# Rooftop sun tracker for an indoor spectrometer

**Who and why**
- Atmospheric research groups measure sunlight with a UV-visible spectrometer that stays indoors.
- They need a sun tracker on the roof that sends sunlight straight down to it as a steady beam.
- A university instrument workshop with ordinary machines builds 3 a year.

**What it must do**
- Follow the sun from the horizon to overhead, at any heading. In polar summer the sun circles all day; a short break once a day is acceptable.
- Deliver a vertical beam at least 35 mm across, from 320 nm through the visible.
- Slew at 20°/s about both axes.
- Heading axis: 1 N m rated, 1.5 N m peak. Elevation axis: 0.4 N m rated, 0.8 N m peak.
- Carry 0.4 kg of optics on the elevation axis.
- Lose less than 0.03° on reversal while tracking.
- Hold its aim with the power off.

**What it must fit**
- It replaces the cover of a roof hatch. The curb takes a panel of 720 x 646 mm.
- Under the hatch's centre is a free duct, 200 mm square and 1 m deep, for light and cables.
- Everything stays within 800 x 800 mm in plan and 400 mm above the curb.
- Supply: 24 V, 13 W at most on the roof. The controller and the beam sensor are indoors and exist already.

**Where it works**
- −40 to +30 °C, with frost, blown snow and wind to 30 m/s. The roof has cord anchors near the hatch's corners.
- It tracks with its weather protection in place.

**Handling**
- 25 kg at most in all, so two people can bring it up.
- One person lifts the weather protection off, 8 kg at most, whatever way the tracker points.

## Design

**Getting the light round the corner**

The beam must leave straight down while the sun stands anywhere from the horizon to overhead. One mirror on two axes would be simplest. It has to bisect the angle between the sun and the downward beam, so its angle of incidence is (90° + elevation)/2. With the sun at 60° that is 75°, and a 35 mm beam needs 35/cos 75° = 135 mm of glass. Overhead it fails altogether.

Two mirrors at a constant 45° avoid this. The first turns about a horizontal axis and throws the light along that axis. The second sits over the vertical axis and throws it down. I make the clear way 40 mm. The first mirror is a standard 76.2 mm round flat behind a bezel with a 72 mm bore, 3 mm deep, which passes (72 − 2 x 3) x cos 45° = 47 mm across the tilt. The second is a 62 x 44 mm ellipse, which looks 44 mm round from the beam.

The mirrors' centres are 78 mm apart. The cup's rim then comes to 46 mm from the vertical axis and the fixed mirror's plate to 35 mm, so they pass with 11 mm between them.

**Turning round a hole**

The azimuth stage must be hollow. A thin four-point bearing, 50 x 66 x 8 mm, takes weight and tilt in one ring and leaves 5 mm of wall in the table round a 40 mm bore. Its aluminium seat is bored 66.03 mm. At −40 °C the housing shrinks 66 x 11e-6 x 60 = 0.044 mm more than the steel ring, so the ring ends up lightly gripped.

A belt or spur train would need a brake to hold with the power off. A worm does not. With a 7.6 mm pitch diameter and module 0.6, its lead angle is 4.5°. At a friction of 0.1 it passes tan 4.5°/tan 10.6° = 42% of its torque and cannot be driven backwards. I allow 23% on cold grease.

- **Azimuth, 120:1.** The peak takes 1.5/(120 x 0.23) = 0.054 N m, plus a little drag. The 20 mm gearmotor gives 0.12 N m at 420 rpm, which is 21°/s at the table. The coupling is good for 0.1 N m, and the current limit protects it.
- **Elevation, 44:1.** The peak takes 0.8/(44 x 0.23) = 0.079 N m, under the same 0.1. At 20°/s and rated load the worm needs 0.022 N m at 147 rpm, or 0.33 W from a 1.75 W motor.

Both wheels are phosphor bronze and both worms alloy steel. For three a year I hob the wheels straight across a turned throat, then lap them with a spare worm.

**Taking out the play**

A fixed centre distance would need play for run-out and cold. Instead each worm sits in a milled 7075 carrier with a hinge 0.5 mm thick, and a ball plunger presses it onto both flanks with 17 N. Tooth load pushes back with tan 20° of itself, so contact holds to 17/0.364 = 47 N at the pitch circle: just over 1.6 N m in azimuth (radius 36 mm) and 0.6 N m in elevation (radius 13 mm). Beyond that the plunger's sleeve stops the carrier after 0.1 mm.

**Pedestal and head**

The foot stands entirely over the hatch's opening, so the base plate has to bridge it. I use 6 mm steel: three times as stiff as aluminium, and its 4.6 kg fits the mass limit. It lies 15.5° askew on the hatch. Four aluminium posts, 12 mm thick and 80 mm long, carry the stage. They leave room for the cable to wind and for a key to the stage's screws from below. At 1.5 N m they twist by 0.004°.

The elevation stage hangs on the outside of a 6 mm upright with its motor down, which keeps the head low. The azimuth motor's nose reaches 122 mm from the axis, and the elevation motor's cover passes 141 mm out, so they clear by 19 mm. The mirror shaft runs through the hollow elevation table in two 20 x 27 x 4 mm bearings, preloaded by a wave washer. The cup sits on two dowels and is drawn on by one bolt from outside, so it comes off for cleaning with its glass inside. The fixed mirror's plate rests on three springs and adjusters.

Housings, platform, upright, wedge and cup are 6061, milled or turned from stock. The tables are stainless. The motor cover and cable guide are printed in PA12, because their flared cable ways are awkward to mill.

**A cable that winds**

A slip ring round a 40 mm hole would make the stage larger. The azimuth turns ±185° instead and unwinds once a day, which takes 18 s at full speed. The elevation cable winds loosely round the posts and needs 200 mm of slack, which hangs as a loop in the duct. It slides through a trumpet of 11.5 mm radius, so there it bends to no less than three of its diameters. That is tight for a moving cable: its maker must allow it at −40 °C, or the trumpet must grow. The azimuth cable stands still. The two sockets under the base plate differ, so their plugs cannot be swapped.

**Under the dome**

A box of flat panes would put its seams across the beam several times a day as the sun circles. A dome has none. It is 508 mm across, formed hot from 6 mm acrylic over a polished tool, which leaves 3.7 mm on average over dome and flange. Its centre lies 18 mm above the board. At 8 mm the elevation housing's top corner would pass it with only 19 mm of air; at 18 mm it has 25. The sheet must be a grade without UV absorber, since ordinary acrylic blocks the ultraviolet.

Acrylic moves a lot with temperature, so twenty stepped blocks hold the flange without screws through it. They leave 0.5 mm a side for trim and growth. The plywood board has an opening 360 mm square; the head sweeps a radius of 170 mm and passes with 10 mm to spare at any heading. Four cleats centre the board on the hatch's aluminium rim, whichever way round it goes on.

Wind at 30 m/s can lift with 0.5 x 1.5 x 30² x 0.49 m² = 330 N, and the cover weighs 59 N. Four eye bolts take cords to the roof, about 68 N each.

**Building it**

Dowels go into bare pieces first, except the worm carriers', which go in with the housing on parallels, so no pressing force crosses a bearing. Each stage is built and meshed on the bench. Then come posts and seat, azimuth stage, foot and base plate, platform, upright, elevation stage, shaft, cup and fixed mirror. A laser sent up the vertical axis sets the three adjusters. The elevation cable is threaded plug first and can be changed with the mirrors in place.

**Against the brief**

- Horizon to overhead, all headings: met, −20° to 100° and ±185°.
- Beam of 35 mm: met, 40 mm at the narrowest bore.
- From 320 nm: to be tested on a sample of the sheet.
- 20°/s: met in azimuth by the motor's rating; elevation to be tested.
- Torques: met on paper for the motors, not shown for the teeth; the peaks are to be tested at −40 °C.
- 0.4 kg of optics: met; with the cup it loads the inner elevation bearing with 5.9 N x 80/14 = 34 N, of a static rating near 700 N.
- Lost motion under 0.03°: to be tested. The encoder sits on the motor, so the elevation gearhead's play must be specified under 0.03 x 44 = 1.3°. Above 0.6 N m the elevation worm leaves one flank and can open 0.3°; the rated 0.4 N m stays below that.
- Holding unpowered: met by the lead angle at any friction above 0.074; to be tested under vibration.
- Plan and height: met, 724 x 700 mm with the edge seal, and 340 mm above the curb; the panel is 720 x 646 mm, as asked.
- Supply: not shown; 24 V x 0.3 A + 12 V x 0.45 A + 0.3 W for sensors = 12.9 W before the current limits' tolerance, so the azimuth's must be set lower.
- Mass: met by estimate, 20 kg in all and 6 kg for the cover.
- Cover on while tracking, and lifted off at any heading: met, with 25 mm and 10 mm to spare.
- Wind: lift met on paper with the cords tied; side push and the cords' slope are still to be worked out for the eye bolts.
- −40 to +30 °C: not shown; motors, encoders and cables need ratings that cover it.
- Ordinary machines: hobbing and dome forming are to be confirmed with the workshop.
- Frost and snow: frost not met, snow to be tested; foam seals the joints, but nothing keeps frost off the dome, where it stops the beam. With 0.1 W left on the roof, warm, dried air must be blown up the duct from indoors before release and led back down it, as the cover is sealed, its heat and flow worked out for −40 °C and wind, and the beam checked for shimmer. The model doesn't yet have this air supply or its return.

Some weak spots remain. There are no hard stops, so a controller fault could overwind the cable. The azimuth turns through 370°, so a fixed stop would block it. It needs one with a swinging tab, which the model doesn't have; its place and strength have to be worked out for the 0.1 x 120 x 0.42 = 5 N m that the table can give at the motor's current limit. The slack loop returns by its own weight alone, which needs a trial in the cold. The lapped teeth are heavily loaded for their size: 310 MPa at the elevation's rated torque, 390 at its peak. The bronze's limit must be checked before release, and their wear is still to be measured.

design.py (build123d, millimetres) builds the pieces and their assembly, and ends with product, the parts list, where each made piece names the folder of its shop programs. Part 1 of 4:

FILE: design.py
"""Rooftop two-mirror sun tracker on its hatch, with the weather dome lifted off and lying beside it."""
import functools
import math

from build123d import *


# ---------------------------------------------------------------- pose
SKEW = -15.5  # base plate on the hatch
HEADING = 13  # platform on the pedestal, from home
SUN = 5  # line of sight over the horizon; home is the horizon
LID_AT, LID_TURN = (-689, 504), 57.5  # where the dome's board lies

# ---------------------------------------------------------------- fits and threads
SLIP = 0.02  # play of a pilot or a dowel
PRESS = 0.02  # a pressed dowel's hole is reamed so much under size
SMALL_DOWEL = 2.5
NIP = 0.15  # a clamped bearing ring stands so much proud of its seat, more than its width may fall short
LEAD_IN = 0.3
PITCH = {2: 0.4, 2.5: 0.45, 3: 0.5, 4: 0.7, 5: 0.8}
CORE = {2: 1.6, 2.5: 2.05, 3: 2.5, 4: 3.3, 5: 4.2}
CLEAR = {2: 2.2, 2.5: 2.7, 3: 3.4, 4: 4.5, 5: 5.5}
SINK = 2.24  # ISO 10642 head, in diameters
CAP_HEAD = {2: 3.8, 2.5: 4.5, 3: 5.5, 4: 7, 5: 8.5}
CAP_KEY = {2: 1.5, 2.5: 2, 3: 2.5, 4: 3, 5: 4}
SMALL_KEY = {2: 1.3, 2.5: 1.5, 3: 2, 4: 2.5, 5: 3}
BUTTON_HEAD = {2.5: (4.7, 1.4), 3: (5.7, 1.65), 4: (7.6, 2.2)}
COUNTERBORE = {3: (6, 3.2)}
HEX_FLATS, HEX_T, M5_WASHER = {4: 7, 5: 8}, {4: 3.2, 5: 4.7}, (5.3, 10, 1)
WOOD_D, WOOD_HEAD, WOOD_PILOT = 4, 8, 2.8
POCKET_R = 3.2  # corners of milled rooms


def polar(radius, angles):
    return [(radius * math.cos(math.radians(a)), radius * math.sin(math.radians(a))) for a in angles]


def row(count, pitch):
    return [(k - (count - 1) / 2) * pitch for k in range(count)]


def corners(x, y):
    return [(-x, -y), (x, -y), (x, y), (-x, y)]


def turned(points, angle):
    c, s = math.cos(math.radians(angle)), math.sin(math.radians(angle))
    return [(x * c - y * s, x * s + y * c) for x, y in points]


# ---------------------------------------------------------------- hatch
HATCH_L, HATCH_W, HATCH_T = 720, 646, 18  # centred on the beam
OPENING_L, OPENING_W, OPENING_R, OPENING_Y = 168, 160, 8, -7
RIM_L, RIM_W, RIM_LEG, RIM_T = 654, 600, 32, 3
RIM_SCREW_IN = 17
RIM_END_SCREWS, RIM_SIDE_SCREWS = row(7, 90), row(5, 92)
CORNER_LEG, CORNER_H = 60, RIM_LEG - RIM_T
CORNER_HOLES = (25, 45)  # from the corner piece's heel
SEAL_W, SEAL_T, SEAL_X = 36, 3, -346
BATTEN_W, BATTEN_T, BATTEN_X, BATTEN_SQUEEZE = 16, 2, -336, 0.5
BATTEN_SCREWS, BATTEN_HOLE, BATTEN_PILOT = row(7, 102), 4.5, 3
PILOT_DEPTH = 15

# ---------------------------------------------------------------- base plate and pedestal
BASE_L, BASE_W, BASE_T, BASE_R = 350, 324, 6, 2
BEAM_D = 50
CABLE_HOLE_D, CABLE_HOLES = 64, corners(98, 36)
CABLE_HOLE_EDGE = 1  # chamfers that spare the sliding cable
FRONT_HOLE_D, FRONT_HOLE = 26, (0, -102)
BASE_HOLE_D, BASE_PILOT = 6, 3.9
BASE_HOLES = [(x, y) for x in (-159, 159) for y in (-148, 0, 148)]
BASE_SCREWS = [BASE_HOLES[k] for k in (0, 2, 3, 4)]  # two of the six holes stay empty
FOOT_SIDE, FOOT_T = 114, 8
POST_D, POST_H, POST_THREAD, POSTS = 12, 80, 13, corners(40, 41)
SEAT_X0, SEAT_X1, SEAT_W, SEAT_T = -54, 48, 100, 6
BRACKET_T, BRACKET_R, BRACKET_W, BRACKET_FOOT, BRACKET_DROP = 1.5, 1.5, 28, 28, 17.9
BRACKET_HOLES, BRACKET_AT = [(-BRACKET_FOOT / 2, y) for y in row(2, 17)], (0, 46)
BRACKET_SLOT = 5  # lets a cable with its socket and grommet on it into the bracket
SOCKET_HOLE, SOCKET_DROP = 12.2, 10.4  # panel cut-out for the M12 x 1 thread of a GX12 or an M12 socket
FLARE_R = 11.5  # the elevation cable bends to no less than three diameters on it
GUIDE_AT = (-84, 26)  # that cable's fairlead in the rear left hole
GUIDE_D, GUIDE_MOUTH_D, GUIDE_DROP, GUIDE_RISE, GUIDE_LIP = 19, 29, 8, 8, 3
GUIDE_BORE, GUIDE_THROAT = 12, 3  # passes the cable's 7-way PicoBlade plug, 10.5 x 3.2
GUIDE_ARM_W, GUIDE_ARM_T, GUIDE_SCREWS_X = 14, 6, (31, 43)

# ---------------------------------------------------------------- worm gearing of both stages
MODULE, PRESSURE_ANGLE, FACE_W = 0.6, 20, 5
ADDENDUM, DEDENDUM = 0.55, 1.25 * MODULE  # 0.2 between tips and roots, so the worm can follow the flanks as they bed in
RIM_RISE = 0.15  # each wheel's rim over its throat
LAP_STOCK = 0.07  # each flank of the worm's thread is so much fuller than the hob's, and is lapped into the wheel
WORM_PD = 7.6
HELIX = math.degrees(math.asin(MODULE / WORM_PD))  # 4.5 degrees: the worm holds its load unpowered
LEAD = math.pi * MODULE / math.cos(math.radians(HELIX))
WORM_OD, WORM_ROOT = WORM_PD + 2 * ADDENDUM, WORM_PD - 2 * DEDENDUM
THROAT_R = WORM_PD / 2 - ADDENDUM
LAP_DEPTH = LAP_STOCK / math.tan(math.radians(PRESSURE_ANGLE))  # from the lap's first touch to the centre distance
BAND_W = 2 * math.sqrt(LAP_DEPTH * (WORM_PD - LAP_DEPTH))  # 2.4: a single tooth bears 190 MPa at the azimuth's rated torque, 310 at the elevation's
WORM_L, WORM_NECK, WORM_FLAT, WORM_FLAT_L = 12, 5.4, 0.4, 4.5
AZ_TEETH, EL_TEETH = 120, 44
JOURNAL, SMALL_OD, SMALL_B = 4, 9, 4  # bearing 684
JOURNAL_SEAT, JOURNAL_STUB = JOURNAL + 0.004, JOURNAL - 0.01  # k5 under the bearings, g6 in the coupling
NUT_D, NUT_PITCH, NUT_L, NUT_BORE, NUT_SLOT, NUT_SLOT_DEPTH = 10, 0.5, 4, 6.5, 1.5, 0.8
NUT_NOSE_D, NUT_NOSE_L, NUT_NOSE_EDGE = 8.8, 2, 0.1  # plain, so it passes the end of the lug's thread
NUT_CORE, NUT_TAPPED = NUT_D - NUT_PITCH, NUT_L - 1.5 * NUT_PITCH  # the tap goes 2.5 pitches past the nut's thread and stops short of the bearing's seat
COUPLING_D, COUPLING_L, COUPLING_GAP, COUPLING_GRIP, COUPLING_SCREW_IN = 8, 14, 0.5, 4.5, 1.8
COUPLING_SCREW_L, MOTOR_FLAT_L = 2.5, 7.5
LUG_HALF, LUG_BACK, LUG_RELIEF_D, LUG_RELIEF, LUG_CLEAR = 6.5, 1.5, 6.5, 0.5, 0.8
NOTCH_W, NECK_T = 3.5, 0.5
NECK_X = WORM_PD / 2  # on the pitch line, so the worm's thrust does not lever it out of mesh
CARRIER_FOOT_L, CARRIER_FOOT_H, CARRIER_FOOT_R = 5.5, 10, 2.5
CARRIER_SCREWS_X, CARRIER_LIFT, CARRIER_R = row(2, 8), 0.3, 2.6
WEB_T, WEB_Z = 1.7, -2.5  # the carrier's wall behind the worm, on which the plunger presses
PLUNGER_D, PLUNGER_L, PLUNGER_BALL, PLUNGER_STROKE, PLUNGER_SLOT, PLUNGER_SLOT_DEPTH = 4, 9, 2.5, 0.8, 0.6, 0.7
PLUNGER_PLAY = 0.1  # the ball presses with 17 N and can give so much more; then its sleeve stops the carrier
STAGE_LID_T = 2.5
BOARD_L, BOARD_W, BOARD_T, BOARD_R = 20, 14, 1, 3
BOARD_HOLES, BOARD_PAD_X = [(17, -3.8), (17, 3.8)], 14.2
BOARD_HALL_X, BOARD_MOTOR_X, BOARD_CABLE_X = 1.9, 7, 11.6
HALL_H = 7.5  # the Hall latch's top over the board: it stands on long legs, beside the magnet strips, with its branded face toward them
STRIP_W, STRIP_T, STRIP_ARC = 2.5, 1, 179  # two magnet strips round each wheel, one north and one south out: 7 mT or more at the Hall latch, which needs 5
CABLE_D, GROMMET_HOLE, GROMMET_D, GROMMET_LIP, GROMMET_WALL = 4.5, 8, 12, 1.8, 1.5
GROMMET_BORE, TIE_W, TIE_T, TIE_HEAD = 5, 2.5, 1, (5, 4.7, 3.6)
TIE_IN = GROMMET_WALL + GROMMET_LIP + TIE_HEAD[1] / 2  # a tie behind each grommet takes the cable's pull
CLIP_W, CLIP_T, CLIP_BEND, CLIP_HOLE, CLIP_SCREW, CLIP_END = 10, 1.2, 1, 4.4, 10, 15  # nylon P-clip; the last two from the cable's axis
CLIP_H = 2 * CLIP_T + 0.2  # over both legs


def pitch_radius(teeth):
    return teeth * LEAD / (2 * math.pi)


def centre_distance(teeth):
    return pitch_radius(teeth) + WORM_PD / 2


def rim_radius(teeth):
    return pitch_radius(teeth) + ADDENDUM + RIM_RISE


# ---------------------------------------------------------------- azimuth stage: z up from its underside, the worm along y on its left
AZ_H, AZ_DECK = 32, 29
AZ_X0, AZ_X1, AZ_Y0, AZ_Y1, AZ_CHAMFER = -54, 46, -44, 56, 10
AZ_BOX_X, AZ_BOX_Y, AZ_NOSE_X, AZ_NOSE_Y, AZ_BLEND, AZ_CORNER = 2, -50, -17, 110, 5.2, 2
APERTURE = 40
AZ_BEARING_D, AZ_BEARING_OD, AZ_BEARING_B, AZ_BEARING_Z = 50, 66, 8, 19
AZ_SEAT_D, AZ_ROOM_Z = AZ_BEARING_OD + 0.03, AZ_BEARING_Z + NIP  # at -40 C the housing shrinks 0.045 more than the ring
AZ_LIP_D, AZ_ROOM_D, AZ_LID_BORE = 61, 75, 42
AZ_TABLE_D, AZ_SHOULDER_D, AZ_SHOULDER_H, SPIGOT_D, SPIGOT_H = 60, 54, 0.5, 44, 2
AZ_WORM_X, AZ_WORM_Z, AZ_CEILING = -centre_distance(AZ_TEETH), 13, 24
AZ_SPAN, AZ_SPINE_X, AZ_SPINE_Z = 15, 3, 6  # half the room between the worm's bearings
AZ_FLANGE_Y, AZ_FLANGE_T = 40, 3
AZ_SKIRT_D, AZ_SKIRT_Z, AZ_RECESS_D, AZ_WEB_Z, AZ_WEB_T, AZ_MAGNET_Z = 70, 3, 62, 12, 4, 7.5
AZ_HOME = -17 * 360 / AZ_TEETH  # where the Hall latch sits
WHEEL_SCREWS, WHEEL_DOWEL = polar(22.5, range(0, 360, 90)), polar(22.5, [45])
TABLE_SCREWS, TABLE_DOWEL = polar(27, range(45, 360, 90)), polar(27, [0])
RETAINER_D, RETAINER_BORE, RETAINER_T, EAR_R, EAR_ROOM_R = 72, 62, 1.5, 3.5, 4.2
EARS = polar(38.5, (30, 120, 240, 330))
AZ_DRIVE_ROOMS = [(-48.2, -36.2, -28, 45), (-48.2, -32, -30.5, -13.3), (-48.2, -32, 13.3, 45), (-52, -28, 31.5, 47), (-52, -20, 37.5, 103)]
AZ_MESH_ROOM, AZ_LEAD_ROOM = (-48.2, -20, -30.5, 45), (24, AZ_X1 - GROMMET_WALL, -35.5, -19)
AZ_BOARD_R, AZ_BOARD_Z = 37.5, 15.5
AZ_ENTRY_ROOM, AZ_ENTRY_TOP, AZ_ENTRY = (35.5, AZ_X1 - GROMMET_WALL, -37.8, -19), 26, (-28.4, 19.5)
GROOVE_W, GROOVE_TOP, GROOVE_X, GROOVE_Y, GROOVE_R = 4.4, 8.5, 41.5, 51, 16
AZ_MOUNTS, AZ_MOUNT_THREAD = [(-27, -38), (11, -44), (27, 37), (-8, 43.5)], 8.5  # screwed from below: the head lifts off in one piece
AZ_DOWELS = [(-13, -40.3), (4, 43.5)]
AZ_LID_SCREWS = [(-40, -38.5), (1, -40.8), (15, 43.5), (-35, 106.5)]
AZ_MOTOR_D, AZ_MOTOR_PILOT, AZ_MOTOR_HOLES, PILOT_H = 20, 12, polar(8, (0, 180)), 1.5  # face of a 20 mm planetary gearhead
AZ_MOTOR_LENGTHS, AZ_SHAFT_D, AZ_SHAFT_L = (23, 32, 6), 4, 10  # gearhead, motor and encoder
INDEX_PLATE, INDEX_TAB, INDEX_T, INDEX_SCREWS = (-23, -4, 15, 23), (-13, -4, 11, 15), 1, [(-20, 19), (-7, 19)]  # x and z on the front
NAME_PLATE, BLANKING_SCREW, BONDING_SCREW = (-38, -25, 16, 23), (-41, 13), (41, 13)

# ---------------------------------------------------------------- elevation stage: z out from the upright, y down, the worm in front
EL_H, EL_X0, EL_X1, EL_Y0, EL_Y1, EL_COVER_Y, EL_CORNER = 21, -29, 22, -29, 21, 77, 1
EL_BEARING_D, EL_BEARING_OD, EL_BEARING_B, EL_LIP, EL_LIP_D = 20, 27, 4, 1, 25.2  # bearing 6704
EL_SEAT_D = EL_BEARING_OD + 0.015  # play for the cold
EL_BOSS_D, EL_ROOM_D, EL_HUB_D = 31, 32, 24
EL_WORM_X, EL_WORM_Z, EL_CEILING = -centre_distance(EL_TEETH), EL_H / 2, 18.5
EL_SPAN, EL_SPINE_X, EL_SPINE_Z = 12, 0.5, 5
EL_POST_X0, EL_POST_X1, EL_POST_Y0, EL_POST_Y1 = 7, 14, 30, 35
MOTOR_PLATE_T, MOTOR_PLATE_HALF, MOTOR_PLATE_HOLES = 2.5, 7.5, [(10.5, -3.6), (10.5, 3.6)]
GEARHEAD_D, GEARHEAD_L, GEARHEAD_PILOT, GEARHEAD_HOLES = 16, 12, 6, polar(6, (45, 225))
SERVO_D, SERVO_L, ENCODER_L, SERVO_SHAFT_D, SERVO_SHAFT_L = 15, 23, 2, 3, 10
EL_DRIVE_ROOMS = [(-25.2, -15.5, -27, 30), (-25.2, -9, -27, -10.5), (-25.2, -9, 10.5, 30)]
EL_MESH_ROOM = (-25.2, -9, -14, 14)
EL_BOARD_X, EL_BOARD_Y, EL_BOARD_Z, EL_MAGNET_Z, EL_PINS_Y, EL_PINS_Z = 5, 14.4, 14, 6.5, 15, 16
EL_HOME = 31 * 360 / EL_TEETH  # where the key lies; opposite it the magnet strips meet at the Hall latch
WAVE_OD, WAVE_ID, WAVE_T, WAVE_H, WAVES = 26.8, 24.4, 0.3, 1, 4  # 1.7 high when free: 30 N on the bearings, 19 to 41 over their tolerances
TONGUE_X0, TONGUE_X1, TONGUE_Y, TONGUE_TOP, CLIP_Y = -2.5, 16, 58, 18.8, 51
COVER_WALL, COVER_SCREWS, COVER_ENTRY_X = 2, [(1.5, 39.5), (12, 39.5)], 10
CLIP_PAD_X, CLIP_PAD_Y = -6.5, 44  # the tongue is wider round the clip's screw
COVER_FLOOR, OUTLET_X0, OUTLET_L, OUTLET_BORE, OUTLET_FLARE_L = 1.5, -1.5, 13, 5, 10.8  # the cable's way out turns it by up to 70 degrees
PLUG_WAY = (12, 4)  # passes the cable's 7-way PicoBlade plug
PLUNGER_PLATE_L, PLUNGER_PLATE_W, PLUNGER_PLATE_T, PLUNGER_PLATE_SCREWS = 18, 8, 3, [(x, 0) for x in row(2, 11.5)]
GREASE_Z, SPARE_X, SPARE_Z = 4.8, 8, (4.3, 7.3)  # the grease plug in the front, and two spare threads in the top
EL_MOUNTS = [(-5.75, 18), (17, 16), (17, -23), (1.5, -23.5)]
EL_DOWELS = [(18.7, 1), (2, -18.5)]
EL_LID_SCREWS = [(9, -23.5), (17.8, 9)]
SHAFT_D, FLANGE_D, FLANGE_GAP, EL_FLANGE_T, SHAFT_FLANGE_T = 16, 33, 0.3, 3, 2.5
FLANGE_SCREWS = polar(13.3, range(45, 360, 90))
KEY_W, KEY_L, KEY_SUNK, KEYWAY_TO = 2, 8, 1.2, 10.9  # DIN 6885 A 2 x 2 x 8
RING_D, RING_L, RING_FLATS, RING_PITCH, RING_RELIEF_D = 24, 4, 22.5, 1, 18.6
EL_TAIL = -3.5

# ---------------------------------------------------------------- platform and mirrors
PLATFORM_X0, PLATFORM_X1, PLATFORM_W, PLATFORM_T = -135, 65, 100, 6
AXIS_H = 57  # elevation axis over the platform's underside
MIRROR_GAP = 78  # between the mirrors' centres
UPRIGHT_W, UPRIGHT_T, UPRIGHT_TOP, UPRIGHT_BORE = 50, 6, 30, 26
UPRIGHT_SCREWS, UPRIGHT_DOWELS = (-18, 0, 18), (-9, 9)
UPRIGHT_TOE, UPRIGHT_SLOT, KEY_HOLE_D = 2, 3.8, 4.5  # edge beyond the countersinks, second dowel's slot, way to the board's screws
CUP_D, CUP_H, CUP_FLOOR, CUP_BORE, CUP_LEDGE_D, CUP_SLOT = 85, 23, 6, 76.4, 70, 41
CUP_VENT_D, CUP_VENT = 3, [(6, 30)]
CUP_LAND, CUP_RELIEF_D = 3, 78  # the glass is centred on a land too short to cock in
MIRROR_D, MIRROR_T, MIRROR_FACE = 76.2, 12.7, 20  # standard 3 inch flat
BEZEL_D, BEZEL_PITCH, BEZEL_BORE, BEZEL_RELIEF, BEZEL_SLOT, BEZEL_SLOT_DEPTH = 80, 1, 72, 2, 3, 1
O_RING_BORE, O_RING_CORD, BEZEL_REBATE_D, BEZEL_REBATE = 73, 1.5, 76.6, 1.2  # squeezed by a fifth
CUP_DOWELS = [(3.5, y) for y in row(2, 9.2)]  # from where the axis leaves the cup's back
DRAW_BOLT_L, DRAW_BOLT_SUNK, DRAW_BOLT_ROOM = 40, 29, 8  # through the shaft, from the stage's outer side
SIGHT_W, SIGHT_T, SIGHT_R, SIGHT_H, SIGHT_BACK, SIGHT_FRONT = 12, 2.5, 2.6, 12, -22, 56
SIGHT_PINHOLE, SIGHT_PINHOLE_H, SIGHT_SCREW_Z, SIGHT_THREAD = 2, 9.2, 3.5, 7
SIGHT_PLAY = 0.1  # in its slot; it is held against the slot's long flank as its screw is tightened
RISER_X0, RISER_X1, RISER_W, RISER_T = -33, 43, 80, 13
RISER_SCREWS = [(5, -35), (5, 35)]
WEDGE_W, WEDGE_GAP, WEDGE_LAND = 60, 0.5, 1
RECESS_DEPTH, RECESS_PLAY = 1.5, 1.5  # under the glass: its plate lands on the wedge 0.5 before it would
WEDGE_SCREWS, WEDGE_DOWELS = [(x, y) for x in (-27, 21) for y in (-24, 24)], [(-27, 0), (26, 0)]
WEDGE_AXIS_H = AXIS_H - PLATFORM_T - RISER_T
CHEEK_T, CHEEK_LAP, EDGING_W, EDGING_H, EDGING_GAP = 1, 1, 6, 75, 0.2
TILT_S0, TILT_S1, TILT_W, TILT_T = -50, 52, 59, 6.5
FOLD_MAJOR, FOLD_MINOR, FOLD_T, FOLD_SUNK, FOLD_PLAY = 62, 44, 5, 4, 0.2
PAD_D, PAD_T, PADS = 10, 0.5, polar(14, range(0, 360, 120))  # wells for the silicone that holds the glass
ADJUSTERS, KNOB_D, KNOB_H, ADJUSTER_L = [(-37.5, 0), (21, -24), (21, 24)], 7.5, 4, 12
ADJUSTER_THREAD, ADJUSTER_RUN_OUT = 5.8, 1.5
SPRING_OD, SPRING_WIRE, SPRING_COILS, SPRING_FREE, SPRING_SEAT_D, SPRING_SEAT = 5.5, 0.6, 3, 8, 6, 4
SPRING_L = SPRING_SEAT + FOLD_T - FOLD_SUNK + WEDGE_GAP

# ---------------------------------------------------------------- dome
LID_SIDE, LID_T, LID_OPENING, LID_OPENING_R = 700, 12, 360, 30  # the head passes with 10 to spare, wherever it stands
DOME_R, DOME_RISE, DOME_DRAFT, DOME_BLEND, DOME_FLANGE = 254, 18, 3, 6, 580  # on the rim, it clears the turning head by 25
DOME_SHEET, DOME_T = 6, 3.7
DOME_LIP_W, DOME_LIP_T, DOME_FLOAT = 14, 3.4, 0.2  # the flange hardly thins, so its edge is milled to size; the seal lifts it against the blocks
DOME_SEAL_ID, DOME_SEAL_OD, DOME_SEAL_T, DOME_GROOVE = 520, 570, 3, 1.8  # the foam is squeezed by a third
GASKET_LAP, GASKET_R, GASKET_T, LID_PLAY = 5, 40, 6, 3  # lies on the rim when the dome is on
CLEAT_L, CLEAT_R, CLEAT_LEAD_IN, CLEAT_HOLES = 160, 8, 3, [(0, y) for y in row(2, 114)]
BLOCK_W, BLOCK_T, BLOCK_IN, BLOCK_OUT, BLOCK_STEP = 20, 8, 25, 11, 12.5  # 0.5 a side at the flange: 0.3 for its trim and 0.2 to grow up to 30 C
BLOCK_LINE, BLOCK_ROW = 303, row(5, 114)
TEE_H, TEE_FLANGE, TEE_T, TEE_BARREL, TEE_PRONG, TEE_PRONG_W, TEE_HOLE, TEE_SEAT = 8, 15, 1.1, 5.3, 4.5, 3, 5.5, 16  # M4 tee nuts
EYES, EYE_HOLE = corners(332, 332), 5.5  # for the cords that tie the dome down to the roof
EYE_D, EYE_WIRE, EYE_BORE, EYE_THREAD, EYE_NECK = 5, 4.4, 8, 34, 6

DOWN, UP = (Align.CENTER, Align.CENTER, Align.MAX), (Align.CENTER, Align.CENTER, Align.MIN)


# ================================================================ features
def over(points, z):
    """Places on a face that looks up."""
    return [Pos(x, y, z) for x, y in points]


def under(points, z):
    """Places on a face that looks down."""
    return [Location((x, y, z), (180, 0, 0)) for x, y in points]


def facing(at, normal):
    return Plane(origin=at, z_dir=normal).location


def drilled(places, d, depth):
    with Locations(*places):
        Cylinder(d / 2, depth, align=DOWN, mode=Mode.SUBTRACT)


def tapped(places, d, depth, run_out=2):
    """A thread, with the core hole so many pitches deeper."""
    drilled(places, d, depth)
    if run_out:
        drilled(places, CORE[d], depth + run_out * PITCH[d])


def countersunk(places, d, depth, head=None):
    head = head or SINK * d
    drilled(places, CLEAR[d], depth)
    with Locations(*places):
        Cone(0, head / 2, head / 2, align=DOWN, mode=Mode.SUBTRACT)


def counterbored(places, d, depth):
    drilled(places, CLEAR[d], depth)
    drilled(places, *COUNTERBORE[d])


def seat(place, d, depth):
    """A bore with a lead-in at its mouth."""
    drilled([place], d, depth)
    with Locations(place):
        Cone(d / 2, d / 2 + LEAD_IN, LEAD_IN, align=DOWN, mode=Mode.SUBTRACT)


def patch(x0, x1, y0, y1, radius=0):
    """A rectangle by its edges, in the open sketch."""
    with Locations(((x0 + x1) / 2, (y0 + y1) / 2)):
        RectangleRounded(x1 - x0, y1 - y0, radius) if radius else Rectangle(x1 - x0, y1 - y0)


def at_points(shape, points):
    return [v for v in shape.vertices() if any(math.dist((v.X, v.Y), p) < 1e-3 for p in points)]


def revolved(profile):
    """A turned body from (diameter, z) corners."""
    with BuildSketch(Plane.XZ) as half:
        Polygon(*[(d / 2, z) for d, z in profile], align=None)
    revolve(half.sketch, axis=Axis.Z)


def led_in(d, z, way, inside=False):
    """The two corners of a lead-in at the end z of a round face that runs on in that direction."""
    return [(d + (2 if inside else -2) * LEAD_IN, z), (d, z + way * LEAD_IN)]


# ================================================================ hatch
RIM_END_HOLES = [(x, side * (RIM_W / 2 - RIM_SCREW_IN)) for side in (-1, 1) for x in RIM_END_SCREWS]
RIM_SIDE_HOLES = [(side * (RIM_L / 2 - RIM_SCREW_IN), y) for side in (-1, 1) for y in RIM_SIDE_SCREWS]
BATTEN_HOLES = [(BATTEN_X, y) for y in BATTEN_SCREWS]
BASE_PILOTS = turned(BASE_SCREWS, SKEW)


def make_hatch_panel():
    with BuildPart() as panel:
        with BuildSketch():
            Rectangle(HATCH_L, HATCH_W)
            with Locations((0, OPENING_Y)):
                RectangleRounded(OPENING_L, OPENING_W, OPENING_R, mode=Mode.SUBTRACT)
        extrude(amount=HATCH_T)
        drilled(over(RIM_END_HOLES + RIM_SIDE_HOLES, HATCH_T), WOOD_PILOT, PILOT_DEPTH)
        drilled(over(BATTEN_HOLES, HATCH_T), BATTEN_PILOT, PILOT_DEPTH)
        drilled(over(BASE_PILOTS, HATCH_T), BASE_PILOT, PILOT_DEPTH)
    return panel.part


def rim_corner_holes(length):
    return [facing((side * (length / 2 - RIM_T - s), 0, RIM_T + CORNER_H / 2), (0, -1, 0)) for side in (-1, 1) for s in CORNER_HOLES]


def rim(length, screws):
    with BuildPart() as angle:
        with BuildSketch(Plane.YZ):
            patch(0, RIM_LEG, 0, RIM_T)
            patch(0, RIM_T, 0, RIM_LEG)
        extrude(amount=length / 2, both=True)
        with BuildSketch():  # mitres
            Trapezoid(length, RIM_LEG, 45, align=(Align.CENTER, Align.MIN))
        extrude(amount=RIM_LEG, mode=Mode.INTERSECT)
        countersunk(over([(x, RIM_SCREW_IN) for x in screws], RIM_T), WOOD_D, RIM_T, WOOD_HEAD)
        drilled(rim_corner_holes(length), CLEAR[4], RIM_T)
    return angle.part


def make_rim_end():
    return rim(RIM_L, RIM_END_SCREWS)


def make_rim_side():
    return rim(RIM_W, RIM_SIDE_SCREWS)


CORNER_SCREWS = [facing((s, RIM_T, CORNER_H / 2), (0, 1, 0)) for s in CORNER_HOLES] + [facing((RIM_T, s, CORNER_H / 2), (1, 0, 0)) for s in CORNER_HOLES]


def make_rim_corner():
    with BuildPart() as corner:
        with BuildSketch():
            patch(0, CORNER_LEG, 0, RIM_T)
            patch(0, RIM_T, 0, CORNER_LEG)
        extrude(amount=CORNER_H)
        drilled(CORNER_SCREWS, CLEAR[4], RIM_T)
    return corner.part


def strip(width, thickness, holes_x):
    with BuildPart() as flat:
        with BuildSketch():
            Rectangle(width, HATCH_W)
            with Locations(*[(holes_x, y) for y in BATTEN_SCREWS]):
                Circle(BATTEN_HOLE / 2, mode=Mode.SUBTRACT)
        extrude(amount=thickness)
    return flat.part


def make_edge_seal():
    return strip(SEAL_W, SEAL_T, BATTEN_X - SEAL_X)


def make_edge_batten():
    return strip(BATTEN_W, BATTEN_T, 0)


# ================================================================ base plate and pedestal
BRACKET_SCREWS = [p for a in (0, 180) for p in turned([(BRACKET_AT[0] + x, BRACKET_AT[1] + y) for x, y in BRACKET_HOLES], a)]
GUIDE_SCREWS = [(GUIDE_AT[0] + x, GUIDE_AT[1]) for x in GUIDE_SCREWS_X]


def make_base_plate():
    with BuildPart() as plate:
        with BuildSketch():
            RectangleRounded(BASE_L, BASE_W, BASE_R)
            Circle(BEAM_D / 2, mode=Mode.SUBTRACT)
            with Locations(*CABLE_HOLES):
                Circle(CABLE_HOLE_D / 2, mode=Mode.SUBTRACT)
            with Locations(FRONT_HOLE):
                Circle(FRONT_HOLE_D / 2, mode=Mode.SUBTRACT)
            with Locations(*BASE_HOLES):
                Circle(BASE_HOLE_D / 2, mode=Mode.SUBTRACT)
        extrude(amount=BASE_T)
        chamfer(plate.edges().filter_by(GeomType.CIRCLE).filter_by(lambda edge: math.isclose(edge.radius, CABLE_HOLE_D / 2)), CABLE_HOLE_EDGE)
        countersunk(under(POSTS, 0), 5, BASE_T)
        tapped(under(BRACKET_SCREWS + GUIDE_SCREWS, 0), 4, BASE_T, 0)
    return plate.part


BRACKET_SOCKET = facing((0, 0, -SOCKET_DROP), (1, 0, 0))
BRACKET_GROMMET = Plane(origin=(-BRACKET_FOOT, 0, -SOCKET_DROP), x_dir=(0, -1, 0), z_dir=(-1, 0, 0)).location


def make_socket_bracket():
    """Hangs under the base plate; one leg carries a cable's socket, the other is slotted and takes its pull."""
    with BuildPart() as bracket:
        with BuildSketch(Plane.XZ) as side:
            patch(-BRACKET_FOOT, 0, -BRACKET_T, 0)
            patch(-BRACKET_T, 0, -BRACKET_DROP, 0)
            patch(-BRACKET_FOOT, BRACKET_T - BRACKET_FOOT, -BRACKET_DROP, 0)
            fillet(at_points(side.sketch_local, [(0, 0), (-BRACKET_FOOT, 0)]), BRACKET_R + BRACKET_T)
            fillet(at_points(side.sketch_local, [(-BRACKET_T, -BRACKET_T), (BRACKET_T - BRACKET_FOOT, -BRACKET_T)]), BRACKET_R)
        extrude(amount=BRACKET_W / 2, both=True)
        drilled(over(BRACKET_HOLES, 0), CLEAR[4], BRACKET_T)
        drilled([BRACKET_SOCKET], SOCKET_HOLE, BRACKET_T)
        drilled([BRACKET_GROMMET], GROMMET_HOLE, BRACKET_T)
        with BuildSketch(Plane.YZ.offset(-BRACKET_FOOT)):
            patch(-BRACKET_SLOT / 2, BRACKET_SLOT / 2, -BRACKET_DROP, -SOCKET_DROP)
        extrude(amount=BRACKET_T, mode=Mode.SUBTRACT)
    return bracket.part


def flare(bore, low, high):
    """Half the section of a trumpet about y, with its throat at y = 0, in the open sketch."""
    patch(0, bore / 2 + FLARE_R, low, high)
    with Locations((bore / 2 + FLARE_R, 0)):
        Circle(FLARE_R, mode=Mode.SUBTRACT)


def make_cable_guide():
    """A wide trumpet that keeps the slack elevation cable off the plate's and the hatch's edges; the cable's plug passes through it."""
    with BuildPart() as guide:
        revolved([(0, -GUIDE_DROP), (GUIDE_D, -GUIDE_DROP), (GUIDE_D, 0), (GUIDE_MOUTH_D, GUIDE_RISE - GUIDE_LIP), (GUIDE_MOUTH_D, GUIDE_RISE), (0, GUIDE_RISE)])
        with BuildSketch():
            SlotCenterPoint((GUIDE_SCREWS_X[-1] / 2, 0), (0, 0), GUIDE_ARM_W)
        extrude(amount=-GUIDE_ARM_T)
        with BuildSketch(Plane.XZ.shift_origin((0, 0, -GUIDE_THROAT))):
            flare(GUIDE_BORE, GUIDE_THROAT - GUIDE_DROP, GUIDE_THROAT + GUIDE_RISE)
        revolve(axis=Axis.Z, mode=Mode.SUBTRACT)
        drilled(over([(x, 0) for x in GUIDE_SCREWS_X], 0), CLEAR[4], GUIDE_ARM_T)
    return guide.part


def make_foot():
    with BuildPart() as foot:
        with BuildSketch():
            Rectangle(FOOT_SIDE, FOOT_SIDE)
            Circle(BEAM_D / 2, mode=Mode.SUBTRACT)
        extrude(amount=FOOT_T)
        drilled(over(POSTS, FOOT_T), CLEAR[5], FOOT_T)
    return foot.part


def make_post():
    with BuildPart() as post:
        Cylinder(POST_D / 2, POST_H, align=UP)
        chamfer(post.edges().filter_by(GeomType.CIRCLE), LEAD_IN)
        tapped(over([(0, 0)], POST_H) + under([(0, 0)], 0), 5, POST_THREAD)
    return post.part


def make_stage_seat():
    with BuildPart() as plate:
        with BuildSketch():
            patch(SEAT_X0, SEAT_X1, -SEAT_W / 2, SEAT_W / 2)
            Circle(BEAM_D / 2, mode=Mode.SUBTRACT)
        extrude(amount=SEAT_T)
        countersunk(over(POSTS, SEAT_T), 5, SEAT_T)
        countersunk(under(AZ_MOUNTS, 0), 4, SEAT_T)
        drilled(over(AZ_DOWELS, SEAT_T), 3 + SLIP, SEAT_T)
    return plate.part


# ================================================================ pieces of both worm drives
def tooth_gap(teeth, z, lapped):
    """The section at that height of a right-handed involute gap on +x, with so much lapped off each flank."""
    r = pitch_radius(teeth)
    angle = math.atan(math.tan(math.radians(PRESSURE_ANGLE)) / math.cos(math.radians(HELIX)))

    def half_gap(radius):
        roll = math.acos(min(1, r * math.cos(angle) / radius))
        return math.degrees((LEAD / 4 + lapped) / r + math.tan(roll) - roll - math.tan(angle) + angle)

    twist = math.degrees(z * math.tan(math.radians(HELIX)) / r)
    left, right = [[polar(x, [twist + side * half_gap(x)])[0] for x in (r - DEDENDUM, r, rim_radius(teeth) + 0.1)] for side in (-1, 1)]
    with BuildSketch(Plane.XY.offset(z)) as section:
        with BuildLine():
            ThreePointArc(*left)
            Line(left[-1], right[-1])
            ThreePointArc(*right[::-1])
            Line(right[0], left[0])
        make_face()
    return section.sketch


def wheel_teeth(teeth):
    """The throated rim about z = 0, with a tooth on +x. In a band round its middle the flanks are hollow, wrap the worm and bear along lines."""
    # Hobbed straight across and then lapped with a spare worm, instead of cut with a hob of the worm's size
    low, band_low, middle, band_high, high = [tooth_gap(teeth, z, LAP_STOCK * (z == 0)) for z in (-FACE_W / 2 - 0.1, -BAND_W / 2, 0, BAND_W / 2, FACE_W / 2 + 0.1)]
    with BuildPart() as gap:
        for sections in ((low, band_low), (band_low, middle, band_high), (band_high, high)):
            loft(sections)
    with BuildPart() as toothed:
        with BuildSketch(Plane.XZ):
            patch(0, rim_radius(teeth), -FACE_W / 2, FACE_W / 2)
            with Locations((centre_distance(teeth), 0)):
                Circle(THROAT_R, mode=Mode.SUBTRACT)
        revolve(axis=Axis.Z)
        with PolarLocations(0, teeth, 180 / teeth):
            add(gap.part, mode=Mode.SUBTRACT)
    return toothed.part


def worm_end(span):
    return span + SMALL_B + NUT_L + COUPLING_GAP + COUPLING_GRIP


def worm_profile(span, stock=0):
    """Outline from the far end to the coupling's end."""
    journal, stub = JOURNAL_SEAT + stock, JOURNAL_STUB + stock
    far, near, half = -span - SMALL_B, worm_end(span), WORM_L / 2
    slope = (WORM_OD - WORM_NECK) / 2
    return [*led_in(journal, far, 1), (journal, -span), (WORM_NECK, -span), (WORM_NECK, -half - slope), (WORM_OD, -half),
            (WORM_OD, half), (WORM_NECK, half + slope), (WORM_NECK, span), (journal, span), (journal, span + SMALL_B),
            (stub, span + SMALL_B + 1), *led_in(stub, near, -1)[::-1]]


def groove_width(d):
    return LEAD / 2 - 2 * LAP_STOCK + (d - WORM_PD) * math.tan(math.radians(PRESSURE_ANGLE))


def worm(span):
    """Single start, right-handed; a groove lies on +x at z = 0."""
    top = WORM_OD + 0.2
    with BuildPart() as one_turn:
        with BuildLine() as path:
            Helix(LEAD, LEAD, WORM_PD / 2)
        with BuildSketch(Plane.XZ):
            Polygon(*[(d / 2, side * groove_width(d) / 2) for d, side in ((WORM_ROOT, -1), (top, -1), (top, 1), (WORM_ROOT, 1))], align=None)
        sweep(path=path.line, is_frenet=True)
    profile = worm_profile(span)
    with BuildPart() as shaft:
        revolved([(0, profile[0][1]), *profile, (0, profile[-1][1])])
        turns = math.ceil((WORM_L + WORM_OD - WORM_ROOT + LEAD) / 2 / LEAD)
        for k in range(-turns, turns):
            with Locations((0, 0, k * LEAD)):
                add(one_turn.part, mode=Mode.SUBTRACT)
        with Locations((JOURNAL / 2 - WORM_FLAT, 0, worm_end(span))):  # flat for the coupling's screw
            Box(JOURNAL, JOURNAL, WORM_FLAT_L, align=(Align.MIN, Align.CENTER, Align.MAX), mode=Mode.SUBTRACT)
    return shaft.part


def make_azimuth_worm():
    return worm(AZ_SPAN)


def make_elevation_worm():
    return worm(EL_SPAN)


NUT_PROFILE = [(NUT_NOSE_D - 2 * NUT_NOSE_EDGE, 0), (NUT_NOSE_D, NUT_NOSE_EDGE), (NUT_NOSE_D, NUT_NOSE_L), *led_in(NUT_D, NUT_NOSE_L, 1)]


def make_take_up_nut():
    """Its nose presses on the near bearing's outer ring and takes the worm's end play."""
    with BuildPart() as nut:
        revolved([(NUT_BORE, 0), *NUT_PROFILE, *led_in(NUT_D, NUT_L, -1)[::-1], (NUT_BORE, NUT_L)])
        with Locations((0, 0, NUT_L)):
            Box(2 * NUT_D, NUT_SLOT, NUT_SLOT_DEPTH, align=DOWN, mode=Mode.SUBTRACT)
    return nut.part


def carrier_stations(span):
    """Along the worm: the foot's end, the notch's middle, the far lug's back, the near lug's front."""
    back = -span - SMALL_B - LUG_BACK
    return back - NOTCH_W - CARRIER_FOOT_L, back - NOTCH_W / 2, back, span + SMALL_B + NUT_L


def carrier_screws(span):
    return [(x, carrier_stations(span)[0] + CARRIER_FOOT_L / 2) for x in CARRIER_SCREWS_X]


def carrier_pivot(span):
    """The foot turns about a dowel to lay the worm into mesh, and is then screwed tight."""
    return [(0, carrier_stations(span)[0] + CARRIER_FOOT_L / 2)]


def carrier_body(teeth, span, spine_x, spine_z, top, motor_end, blends):
    """Foot, spring hinge, spine, web and both bearing lugs. The worm's axis is y, the wheel lies toward +x."""
    end, notch, back, front = carrier_stations(span)
    with BuildSketch(Plane.XY.offset(spine_z)) as plan:
        patch(-LUG_HALF, LUG_HALF, back, -span)
        patch(-LUG_HALF, spine_x, -span, span)
        patch(-LUG_HALF, LUG_HALF, span, front)
        for edges in motor_end:
            patch(*edges)
        fillet(at_points(plan.sketch_local, [(spine_x, -span), (spine_x, span), *blends]), CARRIER_R)
    extrude(plan.sketch, amount=top - CARRIER_LIFT - spine_z)
    with BuildSketch(Plane.XY.offset(spine_z)) as lugs:
        patch(-LUG_HALF, LUG_HALF, back, -span)
        patch(-LUG_HALF, LUG_HALF, span, front)
        with Locations((centre_distance(teeth), 0)):  # clear of the wheel's teeth
            Circle(rim_radius(teeth) + LUG_CLEAR, mode=Mode.SUBTRACT)
    extrude(lugs.sketch, amount=-spine_z - LUG_HALF)
    with BuildSketch(Plane.XY.offset(spine_z)) as web:
        patch(-LUG_HALF, 0, back, front)
        with Locations((WEB_T, 0)):
            RectangleRounded(2 * LUG_HALF, 2 * span, CARRIER_R, mode=Mode.SUBTRACT)
    extrude(web.sketch, amount=WEB_Z - spine_z)
    with BuildSketch(Plane.XY.offset(top - CARRIER_FOOT_H)) as hinge:
        patch(-LUG_HALF, LUG_HALF, end, back)
        fillet(hinge.sketch_local.vertices().group_by(Axis.Y)[0], CARRIER_FOOT_R)
        with Locations(*[(NECK_X + side * (NECK_T / 2 + LUG_HALF), notch) for side in (-1, 1)]):
            SlotOverall(2 * LUG_HALF, NOTCH_W, mode=Mode.SUBTRACT)
    extrude(hinge.sketch, amount=CARRIER_FOOT_H)
    with Locations((0, notch, top)):  # only the foot touches the housing
        Box(4 * LUG_HALF, NOTCH_W, CARRIER_LIFT, align=DOWN, mode=Mode.SUBTRACT)
    tapped(over(carrier_screws(span), top), 2.5, CARRIER_FOOT_H, 0)
    drilled(over(carrier_pivot(span), top), SMALL_DOWEL + SLIP, CARRIER_FOOT_H)
    mouth = [facing((0, front, 0), (0, 1, 0))]
    drilled(mouth, SMALL_OD + SLIP, front + span + SMALL_B)
    drilled(mouth, LUG_RELIEF_D, front + span + SMALL_B + LUG_RELIEF)
    drilled(mouth, NUT_CORE, NUT_L)
    with Locations(mouth[0] * Pos(0, 0, -NUT_L)):  # the core drill's point leads the bearings into their seats
        Cone(0, NUT_CORE / 2, NUT_CORE / 2 * math.tan(math.radians(20)), align=DOWN, mode=Mode.SUBTRACT)
    drilled(mouth, NUT_D, NUT_TAPPED)


def make_azimuth_carrier():
    top, half, y0 = AZ_CEILING - AZ_WORM_Z, AZ_MOTOR_D / 2, AZ_FLANGE_Y - AZ_FLANGE_T
    front = carrier_stations(AZ_SPAN)[3]
    with BuildPart() as carrier:
        carrier_body(AZ_TEETH, AZ_SPAN, AZ_SPINE_X, AZ_SPINE_Z, top, [(-AZ_SPINE_X, AZ_SPINE_X, front, y0), (-half, half, y0, AZ_FLANGE_Y)],
                     [(side * AZ_SPINE_X, y) for side in (-1, 1) for y in (front, y0)])
        with BuildSketch(Plane.XY.offset(-half)):
            patch(-half, half, y0, AZ_FLANGE_Y)
        extrude(amount=half + AZ_SPINE_Z)
        seat(facing((0, AZ_FLANGE_Y, 0), (0, 1, 0)), AZ_MOTOR_PILOT + SLIP, AZ_FLANGE_T)
        drilled([facing((x, AZ_FLANGE_Y, z), (0, 1, 0)) for x, z in AZ_MOTOR_HOLES], CLEAR[2], AZ_FLANGE_T)
    return carrier.part


def make_elevation_carrier():
    top, front = EL_CEILING - EL_WORM_Z, carrier_stations(EL_SPAN)[3]
    with BuildPart() as carrier:
        carrier_body(EL_TEETH, EL_SPAN, EL_SPINE_X, EL_SPINE_Z, top, [(-LUG_HALF, LUG_HALF, front, EL_POST_Y1), (LUG_HALF, EL_POST_X1, EL_POST_Y0, EL_POST_Y1)], [(LUG_HALF, EL_POST_Y0)])
        with BuildSketch(Plane.XY.offset(-LUG_HALF)):  # post for the motor plate
            patch(EL_POST_X0, EL_POST_X1, EL_POST_Y0, EL_POST_Y1)
        extrude(amount=LUG_HALF + EL_SPINE_Z)
        tapped([facing((x, EL_POST_Y1, z), (0, 1, 0)) for x, z in MOTOR_PLATE_HOLES], 2.5, EL_POST_Y1 - EL_POST_Y0, 0)
    return carrier.part


def make_motor_plate():
    with BuildPart() as plate:
        with BuildSketch():
            patch(-MOTOR_PLATE_HALF, EL_POST_X1, -MOTOR_PLATE_HALF, MOTOR_PLATE_HALF, 1)
        extrude(amount=MOTOR_PLATE_T)
        drilled(over([(0, 0)], MOTOR_PLATE_T), GEARHEAD_PILOT + SLIP, MOTOR_PLATE_T)
        drilled(over(MOTOR_PLATE_HOLES, MOTOR_PLATE_T), CLEAR[2.5], MOTOR_PLATE_T)
        countersunk(under(GEARHEAD_HOLES, 0), 2, MOTOR_PLATE_T)
    return plate.part


def make_home_board():
    """Hall latch and the junction of motor lead and cable."""
    with BuildPart() as board:
        with BuildSketch():
            patch(0, BOARD_L, -BOARD_W / 2, BOARD_W / 2, BOARD_R)
        extrude(amount=BOARD_T)
        drilled(over(BOARD_HOLES, BOARD_T), CLEAR[2], BOARD_T)
    return board.part


# ================================================================ azimuth stage
AZ_CARRIER_SCREWS = [(AZ_WORM_X + x, y) for x, y in carrier_screws(AZ_SPAN)]
AZ_CARRIER_PIVOT = [(AZ_WORM_X + x, y) for x, y in carrier_pivot(AZ_SPAN)]
AZ_BOARD_SCREWS = turned([(AZ_BOARD_R + x, y) for x, y in BOARD_HOLES], AZ_HOME)
AZ_PLUNGER, AZ_WALL = facing((AZ_X0, 0, AZ_WORM_Z), (-1, 0, 0)), AZ_DRIVE_ROOMS[0][0] - AZ_X0
AZ_FRONT = Plane.XZ.offset(-AZ_Y0).location
AZ_INDEX_SCREWS, AZ_BONDING = [AZ_FRONT * p for p in over(INDEX_SCREWS, 0)], Plane.XZ.offset(-AZ_BOX_Y).location * Pos(*BONDING_SCREW)
AZ_BLANKING = AZ_FRONT * Pos(*BLANKING_SCREW)
AZ_GROMMET = Plane(origin=(AZ_X1, *AZ_ENTRY), x_dir=(0, -1, 0), z_dir=(1, 0, 0)).location


def azimuth_outline():
    with BuildSketch() as outline:
        patch(AZ_X0, AZ_X1, AZ_Y0, AZ_Y1)
        patch(AZ_BOX_X, AZ_X1, AZ_BOX_Y, AZ_Y0)  # box over the home board
        patch(AZ_X0, AZ_NOSE_X, AZ_Y1, AZ_NOSE_Y)  # nose over the motor
        chamfer(at_points(outline, [(AZ_X0, AZ_Y0)]), AZ_CHAMFER)
        fillet(at_points(outline, [(AZ_BOX_X, AZ_Y0), (AZ_NOSE_X, AZ_Y1)]), AZ_BLEND)
        fillet(at_points(outline, [(AZ_X1, AZ_BOX_Y), (AZ_X1, AZ_Y1), (AZ_NOSE_X, AZ_NOSE_Y), (AZ_X0, AZ_NOSE_Y)]), AZ_CORNER)
    return outline.sketch

def make_azimuth_housing():
    low = Plane.XY.offset(STAGE_LID_T)
    with BuildPart() as housing:
        extrude(low * azimuth_outline(), amount=AZ_DECK - STAGE_LID_T)
        with BuildSketch(low):  # room for the wheel, the retainer's ears, the leads and the board's pins
            Circle(AZ_ROOM_D / 2)
            patch(*AZ_MESH_ROOM, POCKET_R)
            patch(*AZ_LEAD_ROOM, POCKET_R)
            with Locations(*EARS):
                Circle(EAR_ROOM_R)
            with Locations(Rot(0, 0, AZ_HOME)):
                patch(AZ_BOARD_R - 2 * POCKET_R, AZ_BOARD_R + BOARD_PAD_X, -BOARD_W / 2 - 0.5, BOARD_W / 2 + 0.5, POCKET_R)
        extrude(amount=AZ_ROOM_Z - STAGE_LID_T, mode=Mode.SUBTRACT)
        with BuildSketch(low):  # room for the board
            with Locations(Rot(0, 0, AZ_HOME)):
                patch(AZ_BOARD_R, AZ_BOARD_R + BOARD_L + 0.5, -BOARD_W / 2 - 0.5, BOARD_W / 2 + 0.5, POCKET_R)
        extrude(amount=AZ_BOARD_Z - STAGE_LID_T, mode=Mode.SUBTRACT)
        with BuildSketch(low):  # room for carrier and motor
            for edges in AZ_DRIVE_ROOMS:
                patch(*edges, POCKET_R)
        extrude(amount=AZ_CEILING - STAGE_LID_T, mode=Mode.SUBTRACT)
        with BuildSketch(low):  # room behind the grommet
            patch(*AZ_ENTRY_ROOM, POCKET_R)
        extrude(amount=AZ_ENTRY_TOP - STAGE_LID_T, mode=Mode.SUBTRACT)
        with BuildSketch(low) as groove:  # way of the motor's lead round the wheel
            x0, y0, half = AZ_DRIVE_ROOMS[-1][1] - POCKET_R, AZ_ENTRY_ROOM[3] - POCKET_R, GROOVE_W / 2
            patch(x0, GROOVE_X + half, GROOVE_Y - half, GROOVE_Y + half)
            patch(GROOVE_X - half, GROOVE_X + half, y0, GROOVE_Y + half)
            for side in (-1, 1):
                fillet(at_points(groove.sketch_local, [(GROOVE_X + side * half, GROOVE_Y + side * half)]), GROOVE_R + side * half)
        extrude(amount=GROOVE_TOP - STAGE_LID_T, mode=Mode.SUBTRACT)
        seat(under([(0, 0)], AZ_ROOM_Z)[0], AZ_SEAT_D, AZ_BEARING_B - NIP)
        drilled(over([(0, 0)], AZ_DECK), AZ_LIP_D, AZ_DECK)
        tapped(under(EARS, AZ_ROOM_Z), 2.5, 5.5)
        tapped(under(AZ_BOARD_SCREWS, AZ_BOARD_Z), 2, 4)
        tapped(under(AZ_LID_SCREWS, STAGE_LID_T), 2.5, 6.5)
        drilled(under(AZ_DOWELS, STAGE_LID_T), 3 - PRESS, 6)
        tapped(under(AZ_MOUNTS, STAGE_LID_T), 4, AZ_MOUNT_THREAD)
        drilled(over(AZ_CARRIER_SCREWS, AZ_DECK), CLEAR[2.5], AZ_DECK - AZ_CEILING)
        drilled(over(AZ_CARRIER_PIVOT, AZ_DECK), SMALL_DOWEL - PRESS, AZ_DECK - AZ_CEILING)
        tapped([AZ_PLUNGER], PLUNGER_D, AZ_WALL, 0)
        tapped([*AZ_INDEX_SCREWS, AZ_BONDING], 2, 4.6)
        tapped([AZ_BLANKING], 2.5, 5)
        drilled([AZ_GROMMET], GROMMET_HOLE, GROMMET_WALL)
    return housing.part


def make_azimuth_lid():
    with BuildPart() as lid:
        extrude(azimuth_outline(), amount=STAGE_LID_T)
        drilled(under([(0, 0)], 0), AZ_LID_BORE, STAGE_LID_T)
        drilled(under(AZ_MOUNTS, 0), CLEAR[4], STAGE_LID_T)
        drilled(under(AZ_DOWELS, 0), CLEAR[3], STAGE_LID_T)
        countersunk(under(AZ_LID_SCREWS, 0), 2.5, STAGE_LID_T)
    return lid.part


def make_index_plate():
    with BuildPart() as plate:
        with BuildSketch():
            patch(*INDEX_PLATE)
            patch(*INDEX_TAB)
        extrude(amount=INDEX_T)
        drilled(over(INDEX_SCREWS, INDEX_T), CLEAR[2], INDEX_T)
    return plate.part


def make_name_plate():
    with BuildPart() as plate:
        with BuildSketch():
            patch(*NAME_PLATE)
        extrude(amount=INDEX_T)
    return plate.part


def make_bearing_retainer():
    """Dishes like a disc spring as its screws seat, and so clamps the azimuth bearing's outer ring."""
    with BuildPart() as ring:
        with BuildSketch():
            Circle(RETAINER_D / 2)
            with Locations(*EARS):
                Circle(EAR_R)
            Circle(RETAINER_BORE / 2, mode=Mode.SUBTRACT)
        extrude(amount=RETAINER_T)
        drilled(under(EARS, 0), CLEAR[2.5], RETAINER_T)
    return ring.part


AZ_WEB_TOP, AZ_SHOULDER_Z = AZ_WEB_Z + AZ_WEB_T, AZ_BEARING_Z + AZ_BEARING_B
AZ_TABLE_END = AZ_WEB_TOP + NIP
AZ_TABLE_LOWER = [*led_in(AZ_BEARING_D, AZ_TABLE_END, 1), (AZ_BEARING_D, AZ_SHOULDER_Z), (AZ_SHOULDER_D, AZ_SHOULDER_Z),
                  (AZ_SHOULDER_D, AZ_SHOULDER_Z + AZ_SHOULDER_H), (AZ_TABLE_D, AZ_SHOULDER_Z + AZ_SHOULDER_H), (AZ_TABLE_D, AZ_H)]
AZ_TABLE_UPPER = [*led_in(SPIGOT_D - SLIP, AZ_H + SPIGOT_H, -1), (SPIGOT_D - SLIP, AZ_H), (AZ_TABLE_D, AZ_H)]


def make_azimuth_table():
    """Hollow for the beam."""
    with BuildPart() as table:
        revolved([(APERTURE, AZ_TABLE_END), *AZ_TABLE_LOWER, *AZ_TABLE_UPPER[-2::-1], (APERTURE, AZ_H + SPIGOT_H)])
        tapped(under(WHEEL_SCREWS, AZ_TABLE_END), 2.5, 5)
        drilled(under(WHEEL_DOWEL, AZ_TABLE_END), SMALL_DOWEL - PRESS, 4)
        tapped(over(TABLE_SCREWS, AZ_H), 3, AZ_H - AZ_SHOULDER_Z, 0)
        drilled(over(TABLE_DOWEL, AZ_H), 3 - PRESS, AZ_H - AZ_SHOULDER_Z)
    return table.part


def make_azimuth_wheel():
    """Its hub clamps the bearing's inner ring to the table; its skirt carries the magnet strips."""
    with BuildPart() as wheel:
        with Locations((0, 0, AZ_WORM_Z)):
            add(wheel_teeth(AZ_TEETH))
        with Locations((0, 0, AZ_SKIRT_Z)):
            Cylinder(AZ_SKIRT_D / 2, AZ_WORM_Z - AZ_SKIRT_Z, align=UP)
            Cylinder(AZ_SHOULDER_D / 2, AZ_BEARING_Z - AZ_SKIRT_Z, align=UP)
        drilled(under([(0, 0)], AZ_SKIRT_Z), AZ_RECESS_D, AZ_WEB_Z - AZ_SKIRT_Z)
        seat(Pos(0, 0, AZ_BEARING_Z), AZ_BEARING_D + SLIP, AZ_BEARING_Z - AZ_WEB_TOP)
        drilled(under([(0, 0)], AZ_WEB_Z), APERTURE, AZ_WEB_T)
        drilled(under(WHEEL_SCREWS, AZ_WEB_Z), CLEAR[2.5], AZ_WEB_T)
        drilled(under(WHEEL_DOWEL, AZ_WEB_Z), SMALL_DOWEL + SLIP, AZ_WEB_T)
    return wheel.part


# ================================================================ elevation stage
EL_CARRIER_SCREWS = [(EL_WORM_X + x, y) for x, y in carrier_screws(EL_SPAN)]
EL_CARRIER_PIVOT = [(EL_WORM_X + x, y) for x, y in carrier_pivot(EL_SPAN)]
EL_BOARD_SCREWS = [(EL_BOARD_X + y, EL_BOARD_Y + x) for x, y in BOARD_HOLES]
EL_PLUNGER, EL_WALL = Plane(origin=(EL_X0, 0, EL_WORM_Z), x_dir=(0, 1, 0), z_dir=(-1, 0, 0)).location, EL_DRIVE_ROOMS[0][0] - EL_X0
EL_PLATE_SCREWS, EL_GREASE = [EL_PLUNGER * p for p in over(PLUNGER_PLATE_SCREWS, 0)], facing((EL_X0, 0, GREASE_Z), (-1, 0, 0))
EL_SPARES, EL_CLIP_SCREW = [facing((SPARE_X, EL_Y0, z), (0, -1, 0)) for z in SPARE_Z], [(COVER_ENTRY_X - CLIP_SCREW, CLIP_Y)]
EL_OUTLET = Plane(origin=(COVER_ENTRY_X, EL_COVER_Y - OUTLET_FLARE_L, EL_H / 2), x_dir=(1, 0, 0), z_dir=(0, 0, 1))  # the throat of the cable's way out
EL_INNER_Z, EL_OUTER_Z = EL_LIP + EL_BEARING_B, EL_H - EL_LIP - WAVE_H - EL_BEARING_B  # the bearings' faces toward the wheel
EL_FLANGE_Z = EL_H + FLANGE_GAP + EL_FLANGE_T


def elevation_outline():
    with BuildSketch() as outline:
        patch(EL_X0, EL_X1, EL_Y0, EL_Y1)
        fillet(at_points(outline, [(EL_X0, EL_Y0), (EL_X1, EL_Y0)]), EL_CORNER)
    return outline.sketch
